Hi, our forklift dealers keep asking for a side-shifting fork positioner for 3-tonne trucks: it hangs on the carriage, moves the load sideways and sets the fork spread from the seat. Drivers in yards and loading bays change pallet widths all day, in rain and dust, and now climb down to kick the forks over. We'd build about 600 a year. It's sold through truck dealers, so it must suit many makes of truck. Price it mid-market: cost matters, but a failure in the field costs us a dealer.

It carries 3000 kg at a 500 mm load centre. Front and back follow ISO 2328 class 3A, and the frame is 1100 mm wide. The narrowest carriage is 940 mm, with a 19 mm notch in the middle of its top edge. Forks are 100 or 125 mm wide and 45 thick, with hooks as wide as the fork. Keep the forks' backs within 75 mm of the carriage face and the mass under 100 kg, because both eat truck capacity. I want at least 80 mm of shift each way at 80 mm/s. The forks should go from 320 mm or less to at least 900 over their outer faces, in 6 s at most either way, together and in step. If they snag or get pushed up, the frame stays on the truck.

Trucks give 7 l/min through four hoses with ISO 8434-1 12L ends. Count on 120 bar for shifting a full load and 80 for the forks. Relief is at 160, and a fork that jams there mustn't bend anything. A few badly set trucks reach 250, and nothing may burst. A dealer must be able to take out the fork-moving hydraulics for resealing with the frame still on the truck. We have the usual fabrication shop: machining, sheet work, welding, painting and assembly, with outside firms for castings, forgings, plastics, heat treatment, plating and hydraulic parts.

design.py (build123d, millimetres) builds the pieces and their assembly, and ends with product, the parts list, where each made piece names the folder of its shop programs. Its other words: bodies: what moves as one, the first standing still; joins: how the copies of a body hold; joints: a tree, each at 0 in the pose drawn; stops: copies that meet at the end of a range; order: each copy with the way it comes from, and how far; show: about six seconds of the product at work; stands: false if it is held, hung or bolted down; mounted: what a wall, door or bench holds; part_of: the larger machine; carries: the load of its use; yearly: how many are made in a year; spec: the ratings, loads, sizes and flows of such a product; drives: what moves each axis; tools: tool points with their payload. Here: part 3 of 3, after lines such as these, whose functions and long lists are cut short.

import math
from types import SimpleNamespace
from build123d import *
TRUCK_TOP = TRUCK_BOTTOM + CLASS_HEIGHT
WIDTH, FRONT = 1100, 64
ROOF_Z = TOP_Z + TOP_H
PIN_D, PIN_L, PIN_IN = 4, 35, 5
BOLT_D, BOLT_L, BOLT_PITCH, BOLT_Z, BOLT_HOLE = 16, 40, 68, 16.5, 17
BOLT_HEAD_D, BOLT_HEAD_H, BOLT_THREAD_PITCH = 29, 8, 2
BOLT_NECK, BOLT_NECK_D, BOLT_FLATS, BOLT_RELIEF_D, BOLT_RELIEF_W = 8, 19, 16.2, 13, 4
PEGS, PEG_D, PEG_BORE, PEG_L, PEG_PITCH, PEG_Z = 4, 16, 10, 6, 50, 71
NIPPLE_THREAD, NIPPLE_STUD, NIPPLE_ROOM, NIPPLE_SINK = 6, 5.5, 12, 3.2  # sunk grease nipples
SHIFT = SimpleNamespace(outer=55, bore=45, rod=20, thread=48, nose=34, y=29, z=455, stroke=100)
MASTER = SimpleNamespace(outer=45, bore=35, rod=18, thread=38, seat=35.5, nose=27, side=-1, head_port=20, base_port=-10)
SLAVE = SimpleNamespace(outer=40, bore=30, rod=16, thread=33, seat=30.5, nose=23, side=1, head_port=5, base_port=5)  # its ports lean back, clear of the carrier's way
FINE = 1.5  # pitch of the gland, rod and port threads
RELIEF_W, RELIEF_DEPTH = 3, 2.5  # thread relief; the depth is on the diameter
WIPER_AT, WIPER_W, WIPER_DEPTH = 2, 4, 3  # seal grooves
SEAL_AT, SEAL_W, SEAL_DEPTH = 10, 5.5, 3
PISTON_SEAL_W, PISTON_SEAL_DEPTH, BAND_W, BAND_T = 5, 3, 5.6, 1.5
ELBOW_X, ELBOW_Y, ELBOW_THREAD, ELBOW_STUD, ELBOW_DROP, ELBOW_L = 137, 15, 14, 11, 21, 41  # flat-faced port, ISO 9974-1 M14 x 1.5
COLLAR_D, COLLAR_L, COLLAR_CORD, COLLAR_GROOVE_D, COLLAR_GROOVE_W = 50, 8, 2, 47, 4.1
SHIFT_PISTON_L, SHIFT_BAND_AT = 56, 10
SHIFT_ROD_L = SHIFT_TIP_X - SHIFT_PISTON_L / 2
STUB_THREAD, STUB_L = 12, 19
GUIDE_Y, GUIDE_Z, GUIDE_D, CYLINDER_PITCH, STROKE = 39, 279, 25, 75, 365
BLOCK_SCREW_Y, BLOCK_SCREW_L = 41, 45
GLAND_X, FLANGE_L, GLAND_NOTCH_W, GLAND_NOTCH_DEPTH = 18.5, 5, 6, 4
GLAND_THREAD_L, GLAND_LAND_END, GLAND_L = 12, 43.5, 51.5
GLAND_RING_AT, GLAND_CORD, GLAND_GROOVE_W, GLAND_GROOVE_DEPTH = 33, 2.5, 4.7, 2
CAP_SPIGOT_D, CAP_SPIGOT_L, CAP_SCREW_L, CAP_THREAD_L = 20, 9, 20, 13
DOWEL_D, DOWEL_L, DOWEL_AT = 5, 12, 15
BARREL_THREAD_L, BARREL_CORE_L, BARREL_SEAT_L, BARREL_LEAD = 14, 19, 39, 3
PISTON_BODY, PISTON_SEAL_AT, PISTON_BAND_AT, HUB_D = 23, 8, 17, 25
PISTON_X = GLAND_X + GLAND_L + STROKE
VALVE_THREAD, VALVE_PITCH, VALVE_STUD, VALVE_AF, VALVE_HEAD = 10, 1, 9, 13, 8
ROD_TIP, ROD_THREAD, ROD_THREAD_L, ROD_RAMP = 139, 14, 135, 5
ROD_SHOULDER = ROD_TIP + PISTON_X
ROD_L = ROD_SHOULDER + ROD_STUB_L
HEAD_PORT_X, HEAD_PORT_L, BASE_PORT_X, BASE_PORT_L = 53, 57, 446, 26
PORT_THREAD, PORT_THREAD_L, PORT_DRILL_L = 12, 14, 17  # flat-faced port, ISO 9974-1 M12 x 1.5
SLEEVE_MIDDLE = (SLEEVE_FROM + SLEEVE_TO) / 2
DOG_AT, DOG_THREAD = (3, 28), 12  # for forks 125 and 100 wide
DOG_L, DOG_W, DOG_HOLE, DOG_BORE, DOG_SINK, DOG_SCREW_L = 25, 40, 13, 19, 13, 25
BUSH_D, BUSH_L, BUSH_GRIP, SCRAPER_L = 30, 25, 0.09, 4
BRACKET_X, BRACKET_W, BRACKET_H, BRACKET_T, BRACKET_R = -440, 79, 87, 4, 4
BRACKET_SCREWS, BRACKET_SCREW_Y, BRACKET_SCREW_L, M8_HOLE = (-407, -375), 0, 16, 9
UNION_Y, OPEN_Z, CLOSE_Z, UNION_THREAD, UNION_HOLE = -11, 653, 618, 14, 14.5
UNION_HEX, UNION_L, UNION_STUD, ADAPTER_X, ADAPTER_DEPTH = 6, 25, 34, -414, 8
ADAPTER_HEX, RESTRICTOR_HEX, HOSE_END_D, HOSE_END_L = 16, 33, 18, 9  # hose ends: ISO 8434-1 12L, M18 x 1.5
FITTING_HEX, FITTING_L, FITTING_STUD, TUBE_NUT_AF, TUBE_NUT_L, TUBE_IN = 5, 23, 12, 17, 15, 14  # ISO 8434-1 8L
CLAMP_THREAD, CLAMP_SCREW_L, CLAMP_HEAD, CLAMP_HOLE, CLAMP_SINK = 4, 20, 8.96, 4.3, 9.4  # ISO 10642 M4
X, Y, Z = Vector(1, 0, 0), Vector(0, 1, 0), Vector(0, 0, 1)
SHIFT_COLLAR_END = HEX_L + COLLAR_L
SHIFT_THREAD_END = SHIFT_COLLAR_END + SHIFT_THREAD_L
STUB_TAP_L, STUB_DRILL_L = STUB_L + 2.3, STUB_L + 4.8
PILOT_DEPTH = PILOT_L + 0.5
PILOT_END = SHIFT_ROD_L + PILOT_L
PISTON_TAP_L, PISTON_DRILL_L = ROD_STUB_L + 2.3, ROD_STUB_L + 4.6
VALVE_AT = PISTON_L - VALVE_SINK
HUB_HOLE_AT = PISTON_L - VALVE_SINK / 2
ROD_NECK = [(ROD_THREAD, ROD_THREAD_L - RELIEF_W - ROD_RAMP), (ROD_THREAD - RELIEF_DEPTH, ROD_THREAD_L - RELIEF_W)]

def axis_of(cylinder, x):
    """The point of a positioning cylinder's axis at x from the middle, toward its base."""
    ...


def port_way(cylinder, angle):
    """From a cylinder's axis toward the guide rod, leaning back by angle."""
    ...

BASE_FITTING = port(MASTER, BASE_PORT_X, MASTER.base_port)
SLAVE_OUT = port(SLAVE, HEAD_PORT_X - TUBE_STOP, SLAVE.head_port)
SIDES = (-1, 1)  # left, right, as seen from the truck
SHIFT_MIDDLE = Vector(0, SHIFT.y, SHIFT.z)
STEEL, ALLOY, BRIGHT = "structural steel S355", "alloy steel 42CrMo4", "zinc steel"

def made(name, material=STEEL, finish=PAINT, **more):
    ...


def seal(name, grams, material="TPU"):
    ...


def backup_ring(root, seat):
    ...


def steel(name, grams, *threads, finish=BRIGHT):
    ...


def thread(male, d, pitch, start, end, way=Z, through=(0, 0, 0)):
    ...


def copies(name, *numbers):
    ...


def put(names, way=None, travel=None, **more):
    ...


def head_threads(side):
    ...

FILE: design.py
def cylinder_pieces(name, c):
    return {**made(f"{name} barrel", threads=[thread(False, c.thread, FINE, 0, BARREL_THREAD_L)]),
            **made(f"{name} cap"),
            **made(f"{name} gland", "ductile iron", threads=[thread(True, c.thread, FINE, FLANGE_L + RELIEF_W, FLANGE_L + GLAND_THREAD_L)]),
            **made(f"{name} piston", "ductile iron", "cast iron", threads=[thread(False, STUB_THREAD, FINE, 0, PISTON_TAP_L), thread(False, VALVE_THREAD, VALVE_PITCH, VALVE_AT, PISTON_DRILL_L)]),
            **made(f"{name} rod", ALLOY, "chrome", threads=[thread(True, ROD_THREAD, FINE, 0, ROD_NECK[0][1]), thread(True, STUB_THREAD, FINE, ROD_SHOULDER + RELIEF_W, ROD_L)]),
            f"{name} gland O-ring": {"bought": f"ORING {c.seat - 2 * GLAND_GROOVE_DEPTH}x{GLAND_CORD}", "material": "rubber NBR"},
            f"{name} back-up ring": backup_ring(c.seat - 2 * GLAND_GROOVE_DEPTH, c.seat),
            **seal_kit(name, c)}


def seal_kit(name, c):
    return {f"{name} wiper": seal(f"polyurethane rod wiper {c.rod} x {c.rod + 2 * WIPER_DEPTH} x {WIPER_W}", 1),
            f"{name} rod seal": seal(f"polyurethane U-cup rod seal {c.rod} x {c.rod + 2 * SEAL_DEPTH} x 5, 500 bar", 2),
            f"{name} piston seal": seal(f"polyurethane piston seal {c.bore} x {c.bore - 2 * PISTON_SEAL_DEPTH} x 4.4, 500 bar", 2),
            f"{name} wear band": {"bought": f"filled PTFE guide strip {BAND_W} x {BAND_T} for bore {c.bore}", "material": "PTFE", "finish": "brown plastic", "grams": 2, "flexible": True}}


def carrier_body(name, n):
    pair = (2 * n - 1, 2 * n)
    return [*(f"{name} {piece}-1" for piece in ("rod", "piston", "piston seal", "wear band")),
            *(f"{piece}-{n}" for piece in ("Fork carrier", "Fork dog", "Dog screw", "Lock washer M12", "Rod nut", "Piston valve")),
            *copies("Bush", *pair), *copies("Scraper", *pair), *copies("Thin nut", *pair), *copies("Spherical washer", *pair)]


def locked(screw, n, size, out, first=0):
    """A screw with its lock washer slipped on."""
    return {"group": f"{screw.lower()} {n}", "steps": [put(f"{screw}-{n}"), put(f"Lock washer {size}-{first + n}", -out, BLOCK_SCREW_L + 5)]}


def gland_group(name, n, inward):
    gland = f"{name} gland-{n}"
    return {"group": gland.lower(), "steps": [put(gland), put(f"{name} rod seal-{n}", -inward, 30), put(f"{name} wiper-{n}", -inward, 20),
                                              put(f"{name} back-up ring-{n}", inward, 55), put(f"{name} gland O-ring-{n}", inward, 55)]}


def cylinder_group(name, c, n):
    base, key = c.side * X, name.lower()
    return [{"group": f"{key} rod", "steps": [
                put(f"{name} rod-1"),
                {"group": f"{key} piston", "steps": [put(f"{name} piston-1"), put(f"Piston valve-{n}", base, 25), put(f"{name} piston seal-1", -base, 20), put(f"{name} wear band-1", base, 30)]},
                put(f"@{key} piston", base, 25)]},
            gland_group(name, 1, base),
            {"group": key, "steps": [
                put(f"{name} barrel-1"), put(f"Head port block-{n}", port_way(c, c.head_port), 30), put(f"Base port block-{n}", port_way(c, c.base_port), 30), put(f"{name} cap-1", base, 20),
                put(copies("Tube fitting", 2 * n - 1, 2 * n), -base, 20),
                put(f"@{key} rod", -base, 470), put(f"@{key} gland-1", -base, 220),
                put(f"Thin nut-{2 * n}", -base, 120), put(f"Thin nut-{2 * n - 1}", -base, 120), put(f"Spherical washer-{2 * n - 1}", -base, 120)]}]


def carrier_group(c, n):
    out = -c.side * X
    return {"group": f"carrier {n}", "steps": [
        put(f"Fork carrier-{n}"), put(f"Bush-{2 * n - 1}", -out, 80), put(f"Bush-{2 * n}", out, 80), put(f"Scraper-{2 * n - 1}", -out, 55), put(f"Scraper-{2 * n}", out, 55),
        put(f"Fork dog-{n}", Y, 30), locked("Dog screw", n, "M12", Y), put(f"@dog screw {n}", Y, 40)]}


ANCHOR_BODY = ["Anchor bar-1", "Centre key-1", "Shelf-1", "Shift tube-1", "Left head-1", "Right head-1", *copies("Pad stop", 1, 2, 3, 4),
               *(f"{name}-{n}" for name in ("Upper pad", "Shift gland", "Shift wiper", "Shift rod seal", "Shift gland O-ring", "Shift back-up ring", "Elbow") for n in (1, 2))]
FRAME_BODY = [*(f"{name}-1" for name in ("Top bar", "Lower bar", "Left side bar", "Right side bar", "Left thrust lug", "Right thrust lug", "Lifting eye", "Shift piston", "Shift piston seal",
                                         "Guide rod", "Left anchor block", "Right anchor block", "Opening tube", "Closing tube", "Crossover tube", "Union bracket", "Hose adapter", "Restrictor")),
              *(f"{name} {piece}-1" for name in ("Master", "Slave") for piece in ("barrel", "cap", "gland", "wiper", "rod seal", "gland O-ring", "back-up ring")),
              *(f"{name}-{n}" for name in ("Shift wear band", "Shift rod", "Spring pin", "Hook seat", "Lower hook", "Lower pad", "Cap screw", "Dowel",
                                           "Head port block", "Base port block", "Bracket screw", "Lock washer M8", "Bulkhead union", "Clamp screw") for n in (1, 2)),
              *(f"{name}-{n}" for name in ("Gusset", "Grease nipple", "Hook bolt", "Hook nut", "Block screw", "Tube fitting", "Tube clamp half") for n in (1, 2, 3, 4)), *copies("Thin nut", 5, 6), *copies("Lock washer M10", *range(1, 7))]
SIDE_BARS = ("Left side bar-1", "Right side bar-1")
RATED_KG, LOAD_CENTRE, FORK_T = 3000, 500, 45
WEIGHT, PAD_FRICTION = RATED_KG * 9.81, 0.12  # all four pads are greased
TILT_FORCE = WEIGHT * (FRONT + FORK_T + LOAD_CENTRE) / (TRUCK_TOP - PEG_Z)  # on the upper pads' rear faces, and on the lower pads
SHIFT_DRAG = round(PAD_FRICTION * (WEIGHT + 2 * TILT_FORCE), -2)
FORK_BAR, SHIFT_BAR, RELIEF_BAR, MOST_BAR, FLOW = 80, 120, 160, 250, 7e6 / 60  # the truck's supply: working, relief and greatest pressure; the flow in mm3 a second
VALVE_BAR = 80  # each piston's valve opens from the rod's side to the base's
SHIFT_AREA = math.pi / 4 * (SHIFT.bore ** 2 - SHIFT.rod ** 2)
MASTER_AREA, SLAVE_AREA = math.pi / 4 * MASTER.bore ** 2, math.pi / 4 * SLAVE.bore ** 2
SERIES_BAR = round(MOST_BAR * SHIFT_AREA / SLAVE_AREA)  # between master and slave, when the sideshift drives the slave's fork inward against a stop
CLOSING_BAR = round(VALVE_BAR * SLAVE.bore ** 2 / SLAVE.rod ** 2)  # in the closing line, when the forks are opened with its hose uncoupled


def thrust(area, bar):
    return round(area * bar / 10, -2)


def drive(joint, by, area, bar, share=1):
    return {"joint": joint, "by": by, "rated": thrust(area * share, bar), "peak": thrust(area * share, RELIEF_BAR), "speed": round(FLOW / area, -1)}


def chamber(cylinder, x):
    """A point in the oil between a positioning cylinder's rod and its barrel."""
    return axis_of(cylinder, x) + Y * (cylinder.bore + cylinder.rod) / 4


def behind(cylinder):
    """A point in the oil round a closed piston's hub."""
    return axis_of(cylinder, PISTON_X + HUB_HOLE_AT) + port_way(cylinder, cylinder.head_port) * (HUB_D / 2)


def oil(start, end):
    return {"of": "hydraulic oil", "bar": RELIEF_BAR, "in": list(start), "out": list(end), "bore": 3}


product = {
    "name": "Side-shifting fork positioner, 1100 mm, ISO 2328 class 3A",
    "yearly": 600,
    "part_of": "forklift truck",
    "stands": False,
    "mounted": ["Anchor bar-1"],  # it hangs on the carriage, and the lower pads and hooks slide on the carriage's lower bar
    "pieces": {
        **made("Top bar"), **made("Lower bar"), **made("Left side bar"), **made("Right side bar"), **made("Gusset"),
        **made("Left thrust lug"), **made("Right thrust lug"), **made("Lifting eye"),
        **made("Hook seat", "cast steel"), **made("Lower hook", ALLOY),
        **made("Hook bolt", ALLOY, "blackened steel", threads=[thread(True, BOLT_D, BOLT_THREAD_PITCH, -BOLT_NECK - BOLT_RELIEF_W, -BOLT_L)]),
        **made("Lower pad", "HDPE", "#262c2c plastic"), **made("Upper pad", "PA6", "black plastic"),
        **made("Anchor bar"), **made("Centre key"), **made("Pad stop"), **made("Shelf"),
        **made("Shift tube"),
        **made("Left head", threads=head_threads(-1)), **made("Right head", threads=head_threads(1)),
        **made("Shift gland", "ductile iron", threads=[thread(True, SHIFT.thread, FINE, SHIFT_COLLAR_END + RELIEF_W, SHIFT_THREAD_END)]),
        **made("Shift piston", "ductile iron", "cast iron", threads=[thread(False, STUB_THREAD, FINE, SHIFT_PISTON_L / 2 - PILOT_DEPTH, SHIFT_PISTON_L / 2 - STUB_TAP_L, s * Z) for s in SIDES]),
        **made("Shift rod", ALLOY, "chrome", threads=[thread(True, STUB_THREAD, FINE, PILOT_END + RELIEF_W, SHIFT_ROD_L + STUB_L)]),
        **cylinder_pieces("Master", MASTER), **cylinder_pieces("Slave", SLAVE), **seal_kit("Shift", SHIFT),
        **made("Head port block"), **made("Base port block"), **made("Guide rod", ALLOY, "chrome"),
        **made("Left anchor block"), **made("Right anchor block"),
        **made("Fork carrier", ALLOY), **made("Fork dog"),
        **made("Union bracket", "mild steel S235"),
        **made("Opening tube", "mild steel S235", BRIGHT), **made("Closing tube", "mild steel S235", BRIGHT), **made("Crossover tube", "mild steel S235", BRIGHT),
        **made("Tube clamp half", "aluminium 6061-T6"),
        "Shift gland O-ring": {"bought": f"ORING {COLLAR_GROOVE_D}x{COLLAR_CORD}", "material": "rubber NBR"},
        "Shift back-up ring": backup_ring(COLLAR_GROOVE_D, COLLAR_D),
        "Bush": {"bought": f"self-lubricating bronze bush with graphite plugs {GUIDE_D} x {BUSH_D} x {BUSH_L}", "material": "bronze", "finish": "bronze", "grams": 44},
        "Scraper": {"bought": f"steel-cased rod scraper {GUIDE_D} x {BUSH_D} x {SCRAPER_L}", "material": "rubber NBR", "finish": BRIGHT, "grams": 3},
        "Block screw": {"bought": f"ISO4762 M10x{BLOCK_SCREW_L}"},
        "Cap screw": {"bought": f"ISO4762 M10x{CAP_SCREW_L}"},
        "Dog screw": {"bought": f"ISO4762 M{DOG_THREAD}x{DOG_SCREW_L}", "finish": "blackened steel"},
        "Bracket screw": {"bought": f"ISO4762 M8x{BRACKET_SCREW_L}", "finish": "blackened steel"},
        "Clamp screw": {"bought": f"ISO10642 M{CLAMP_THREAD}x{CLAMP_SCREW_L}", "finish": "blackened steel"},
        "Dowel": {"bought": f"ISO2338 {DOWEL_D}x{DOWEL_L}"},
        "Thin nut": {"bought": f"ISO4035 M{ROD_THREAD}x{FINE}", "finish": BRIGHT},
        "Rod nut": {"bought": f"ISO10511 M{ROD_THREAD}x{FINE}", "finish": BRIGHT},
        "Lock washer M8": steel("spring lock washer DIN 7980 for M8", 1, finish="blackened steel"),
        "Lock washer M10": steel("serrated safety washer for M10, 10.5 x 16 x 1", 1, finish="blackened steel"),
        "Lock washer M12": steel("serrated safety washer for M12, 13 x 18 x 1.1", 1, finish="blackened steel"),
        "Spherical washer": steel(f"spherical washer DIN 6319 C for M{ROD_THREAD}, case hardened", 11),
        "Hook nut": steel(f"nylon-insert nut DIN 985 M{BOLT_D}, grade 10", 34, thread(False, BOLT_D, BOLT_THREAD_PITCH, 0, 16)),
        "Spring pin": steel(f"spring pin ISO 8752 {PIN_D} x {PIN_L}", 2),
        "Grease nipple": steel(f"funnel grease nipple DIN 3405 M{NIPPLE_THREAD}", 2, thread(True, NIPPLE_THREAD, 1, 0, -NIPPLE_STUD)),
        "Piston valve": steel(f"miniature screw-in relief valve M{VALVE_THREAD} x {VALVE_PITCH} with seal, poppet type, set to {VALVE_BAR} bar, 500 bar", 12, thread(True, VALVE_THREAD, VALVE_PITCH, 0, -VALVE_STUD), finish="steel"),
        "Elbow": steel("adjustable stud elbow M14 x 1.5 with O-ring, retaining ring and 12L hose adapter, 315 bar", 90, thread(True, ELBOW_THREAD, FINE, 0, -ELBOW_STUD)),
        "Tube fitting": steel("straight cutting-ring fitting ISO 8434-1 8L, stud M12 x 1.5 with seal, 500 bar", 35, thread(True, PORT_THREAD, FINE, 0, -FITTING_STUD)),
        "Bulkhead union": steel("bulkhead cutting-ring union ISO 8434-1 8L, M14 x 1.5, 500 bar", 70, thread(True, UNION_THREAD, FINE, 0, -UNION_STUD)),
        "Hose adapter": steel("hose adapter 8L female to 12L male with 1.2 one-way orifice plate, 400 bar", 45, thread(False, UNION_THREAD, FINE, 0, ADAPTER_DEPTH)),
        "Restrictor": steel("in-line one-way restrictor 8L female to 12L male, orifice 0.8, 400 bar", 70, thread(False, UNION_THREAD, FINE, 0, ADAPTER_DEPTH)),
    },
    # Glands, pistons, sideshift rods, cap screws and clamp screws go in with thread locker. Each rod's lock nut is backed off a third of a turn.
    "bodies": {"anchor": ANCHOR_BODY, "frame": FRAME_BODY, "lower carrier": carrier_body("Master", 1), "upper carrier": carrier_body("Slave", 2)},
    "joins": [
        # MAG welds, but for the port blocks, which are projection welded
        *[[side, bar, "weld"] for side in SIDE_BARS for bar in ("Top bar-1", "Lower bar-1")],
        *[[f"Gusset-{n + 1}", other, "weld"] for n in range(4) for other in (SIDE_BARS[n % 2], ("Lower bar-1", "Top bar-1")[n // 2])],
        *[[name, "Top bar-1", "weld"] for name in ("Left thrust lug-1", "Right thrust lug-1", "Lifting eye-1")],
        *[[name, "Lower bar-1", "weld"] for name in copies("Hook seat", 1, 2)],
        *[[name, "Anchor bar-1", "weld"] for name in ("Centre key-1", "Shelf-1", *copies("Pad stop", 1, 2, 3, 4))],
        *[[name, "Shift tube-1", "weld"] for name in ("Left head-1", "Right head-1")],
        *[[piece, f"{name} barrel-1", "weld"] for n, name in ((1, "Master"), (2, "Slave")) for piece in (f"{name} cap-1", f"Head port block-{n}", f"Base port block-{n}")],
        *[[f"{name}-{n}", f"Fork carrier-{(n + 1) // 2}", "press"] for name in ("Bush", "Scraper") for n in (1, 2, 3, 4)],
        *[[f"Lower pad-{n}", "Lower bar-1", "press"] for n in (1, 2)],
        *[[f"{name}-{n}", f"{side} {seat}-1", "press"] for name, seat in (("Spring pin", "thrust lug"), ("Dowel", "anchor block")) for n, side in ((1, "Left"), (2, "Right"))],
        *[[f"{tube} tube-1", end, "crimp"] for tube, ends in (("Opening", ("Bulkhead union-1", "Tube fitting-2")), ("Crossover", ("Tube fitting-1", "Tube fitting-4")), ("Closing", ("Bulkhead union-2", "Tube fitting-3"))) for end in ends],
    ],
    "joints": [
        {"name": "sideshift", "type": "slide", "on": "anchor", "moves": "frame", "at": list(SHIFT_MIDDLE), "axis": [1, 0, 0], "range": [-SHIFT.stroke, SHIFT.stroke]},
        {"name": "right fork", "type": "slide", "on": "frame", "moves": "lower carrier", "at": [SLEEVE_MIDDLE, GUIDE_Y, GUIDE_Z], "axis": [1, 0, 0], "range": [0, STROKE]},
        {"name": "left fork", "type": "slide", "on": "frame", "moves": "upper carrier", "at": [-SLEEVE_MIDDLE, GUIDE_Y, GUIDE_Z], "axis": [-1, 0, 0], "range": [0, STROKE]},
    ],
    "stops": [
        *[{"joint": "sideshift", "at": s * SHIFT.stroke, "between": ["Shift piston-1", f"Shift gland-{n}"]} for n, s in ((1, -1), (2, 1))],
        *[{"joint": joint, "at": 0, "between": [f"{name} piston-1", f"{name} cap-1"]} for joint, name in (("right fork", "Master"), ("left fork", "Slave"))],
        *[{"joint": joint, "at": STROKE, "between": [f"{name} piston-1", f"{name} gland-1"]} for joint, name in (("right fork", "Master"), ("left fork", "Slave"))],
    ],
    # There are no electrics. The truck's two spring-centred valves feed four hoses:
    #   sideshift: one elbow to each side of the double-rod piston;
    #   opening: hose adapter, opening tube, master's base; the master's head feeds the slave's base through the crossover;
    #   closing: restrictor, closing tube, slave's head.
    # Hose adapter and restrictor both throttle the oil that goes in and let it out freely: they limit the forks' speed and raise no back pressure.
    # A closed valve holds each axis, and the truck's relief valve limits the force.
    # The oil ties the two forks together: they move as a pair, and share the master's thrust, which one that sticks takes alone (15 kN).
    # Each piston's relief valve passes oil from its rod's side to its base's. A fork that is dragged outward gives way, at 4 to 6 kN;
    # and when one fork is closed first, the oil goes on through its piston and brings the other home, which puts them in step.
    "drives": [
        drive("sideshift", ["Shift tube-1", "Shift piston-1"], SHIFT_AREA, SHIFT_BAR),
        drive("right fork", ["Master barrel-1", "Master piston-1"], MASTER_AREA, FORK_BAR, 0.5),
        drive("left fork", ["Slave barrel-1", "Slave piston-1"], MASTER_AREA, FORK_BAR, 0.5),
    ],
    "tools": [{"on": "Top bar-1", "at": [0, FRONT + FORK_T + LOAD_CENTRE, 0], "payload_kg": RATED_KG}],
    "carries": [{"on": ["Top bar-1"], "newtons": round(WEIGHT, -2)}],
    "order": [
        put("Lower bar-1"), put(SIDE_BARS[0], -X, 40), put(SIDE_BARS[1], X, 40), put("Top bar-1", Z, 60), put(copies("Gusset", 1, 2, 3, 4), Y, 50),
        put(["Left thrust lug-1", "Right thrust lug-1"], -Z, 40), put("Lifting eye-1", Z, 30), put(copies("Hook seat", 1, 2), -Z, 40),
        {"group": "shift piston", "steps": [put("Shift piston-1"), put("Shift piston seal-1", X, 35), put("Shift wear band-1", -X, 30), put("Shift wear band-2", X, 30),
                                            put("Shift rod-1", -X, 30), put("Shift rod-2", X, 30)]},
        gland_group("Shift", 1, X), gland_group("Shift", 2, -X),
        {"group": "shift cylinder", "steps": [put("Shift tube-1"), put("Left head-1", -X, 20), put("Right head-1", X, 20), put("@shift piston", X, 490),
                                              put("@shift gland-1", -X, 200), put("@shift gland-2", X, 200), put(copies("Elbow", 1, 2), -Z, 20)]},

        {"group": "sideshift", "steps": [put("Anchor bar-1"), put("Centre key-1", Z, 30), put("Shelf-1", -Z, 20), put(copies("Pad stop", 1, 2, 3, 4), Z, 20),
                                         put(copies("Upper pad", 1, 2), Z, 30), put("@shift cylinder", Y, 70)]},
        put("@sideshift", path=[[0, 0, -35], [0, -120, 0]]), put(copies("Spring pin", 1, 2), Y, 60),
        *cylinder_group("Master", MASTER, 1), *cylinder_group("Slave", SLAVE, 2), carrier_group(MASTER, 1), carrier_group(SLAVE, 2),
        {"group": "left block", "steps": [put("Left anchor block-1"), put("Dowel-1", X, 15)]},
        {"group": "right block", "steps": [put("Right anchor block-1"), put("Dowel-2", -X, 15)]},
        {"group": "positioner", "steps": [
            put("@master"), put("Crossover tube-1", path=[[TUBE_IN + 2, 0, 0], [0, -60, 0]]), put("@slave", path=[[TUBE_IN + 2, 0, 0], [0, 120, 0]]),
            put("@carrier 1", path=[[105, 0, 0], [0, 90, 0]]), put("@carrier 2", path=[[-105, 0, 0], [0, 90, 0]]), put("Guide rod-1", X, 1060),
            put("Spherical washer-2", X, 85), put("Spherical washer-4", -X, 85), put("Rod nut-1", X, 85), put("Rod nut-2", -X, 85),
            put("@left block", -X, 40), put("@right block", X, 40),
            locked("Cap screw", 1, "M10", -X, 4), locked("Cap screw", 2, "M10", X, 4), put("@cap screw 1", -X, 40), put("@cap screw 2", X, 40)]},
        # The positioner goes in from the front, as far as the ledges; for resealing it comes out that way, while the frame stays on the truck.
        put("@positioner", Y, 90), *[step for n, out in enumerate((-X, -X, X, X), 1) for step in (locked("Block screw", n, "M10", out), put(f"@block screw {n}", out, 60))],
        # Each long tube is pushed into its fitting and swung into the clamps' inner halves; the clamps are closed once both its ends are tight.
        put(copies("Tube clamp half", 1, 2), -Y, 20),
        put("Closing tube-1", turn={"at": list(SLAVE_OUT), "axis": [1, 0, 0], "angle": 15}, path=[[-45, 0, 0], [0, -80, 0]]),
        put("Opening tube-1", turn={"at": list(BASE_FITTING), "axis": [1, 0, 0], "angle": 10}, path=[[TUBE_IN + 2, 0, 0], [0, -80, 0]]),
        put(copies("Bulkhead union", 1, 2), X, 25), put("Union bracket-1", path=[[40, 0, 0], [0, 0, 100]]),
        *[step for n in (1, 2) for step in (locked("Bracket screw", n, "M8", Z), put(f"@bracket screw {n}", path=[[0, 0, BRACKET_SCREW_L - 1.5], [0, -50, 0]]))],
        put(copies("Thin nut", 5, 6), X, 80), put(["Hose adapter-1", "Restrictor-1"], X, 60), put(copies("Grease nipple", 1, 2), Z, 20), put(copies("Grease nipple", 3, 4), -Z, 70),
        put(copies("Tube clamp half", 3, 4), -Y, 20), put(copies("Clamp screw", 1, 2), -Y, 30),
        put(copies("Lower pad", 1, 2), -Y, 20), put(copies("Hook bolt", 1, 2, 3, 4), Y, 70), put(copies("Lower hook", 1, 2), -Y, 45), put(copies("Hook nut", 1, 2, 3, 4), -Y, 30),
    ],
    "show": [
        {"move": {"left fork": STROKE, "right fork": STROKE}, "seconds": 3},
        {"move": {"sideshift": SHIFT.stroke}, "seconds": 1.1},
        {"move": {"sideshift": -SHIFT.stroke}, "seconds": 2.2},
        {"move": {"sideshift": 0, "left fork": 0, "right fork": 0}, "seconds": 3},
    ],
    "spec": {
        "size": [WIDTH, None, ROOF_Z + BRACKET_H], "grams": 89000,
        "loads": [{"in": "Shift tube-1", "bar": MOST_BAR}, {"in": "Opening tube-1", "bar": SERIES_BAR - VALVE_BAR}, {"in": "Closing tube-1", "bar": CLOSING_BAR},
                  *[{"in": f"{name}-1", "bar": SERIES_BAR} for name in ("Master barrel", "Slave barrel", "Crossover tube")]],
        "work": [{"drive": "sideshift", "by": "fluid", "out": "sideshift", "travel": 2 * SHIFT.stroke, "newtons": SHIFT_DRAG, "rated": thrust(SHIFT_AREA, SHIFT_BAR)}],
        "flows": [
            oil((ADAPTER_X + ADAPTER_HEX, UNION_Y, OPEN_Z), behind(MASTER)),
            oil(chamber(MASTER, BASE_PORT_X / 2), behind(SLAVE)),
            oil((ADAPTER_X + RESTRICTOR_HEX, UNION_Y, CLOSE_Z), chamber(SLAVE, BASE_PORT_X / 2)),
            *[oil(SHIFT_MIDDLE + Vector(s * (ELBOW_X - ELBOW_L + HOSE_END_L), ELBOW_Y, -SHIFT.outer / 2 - ELBOW_DROP), SHIFT_MIDDLE + Vector(s * SHIFT.stroke, 0, (SHIFT.bore + SHIFT.rod) / 4)) for s in SIDES],
        ],
    },
}
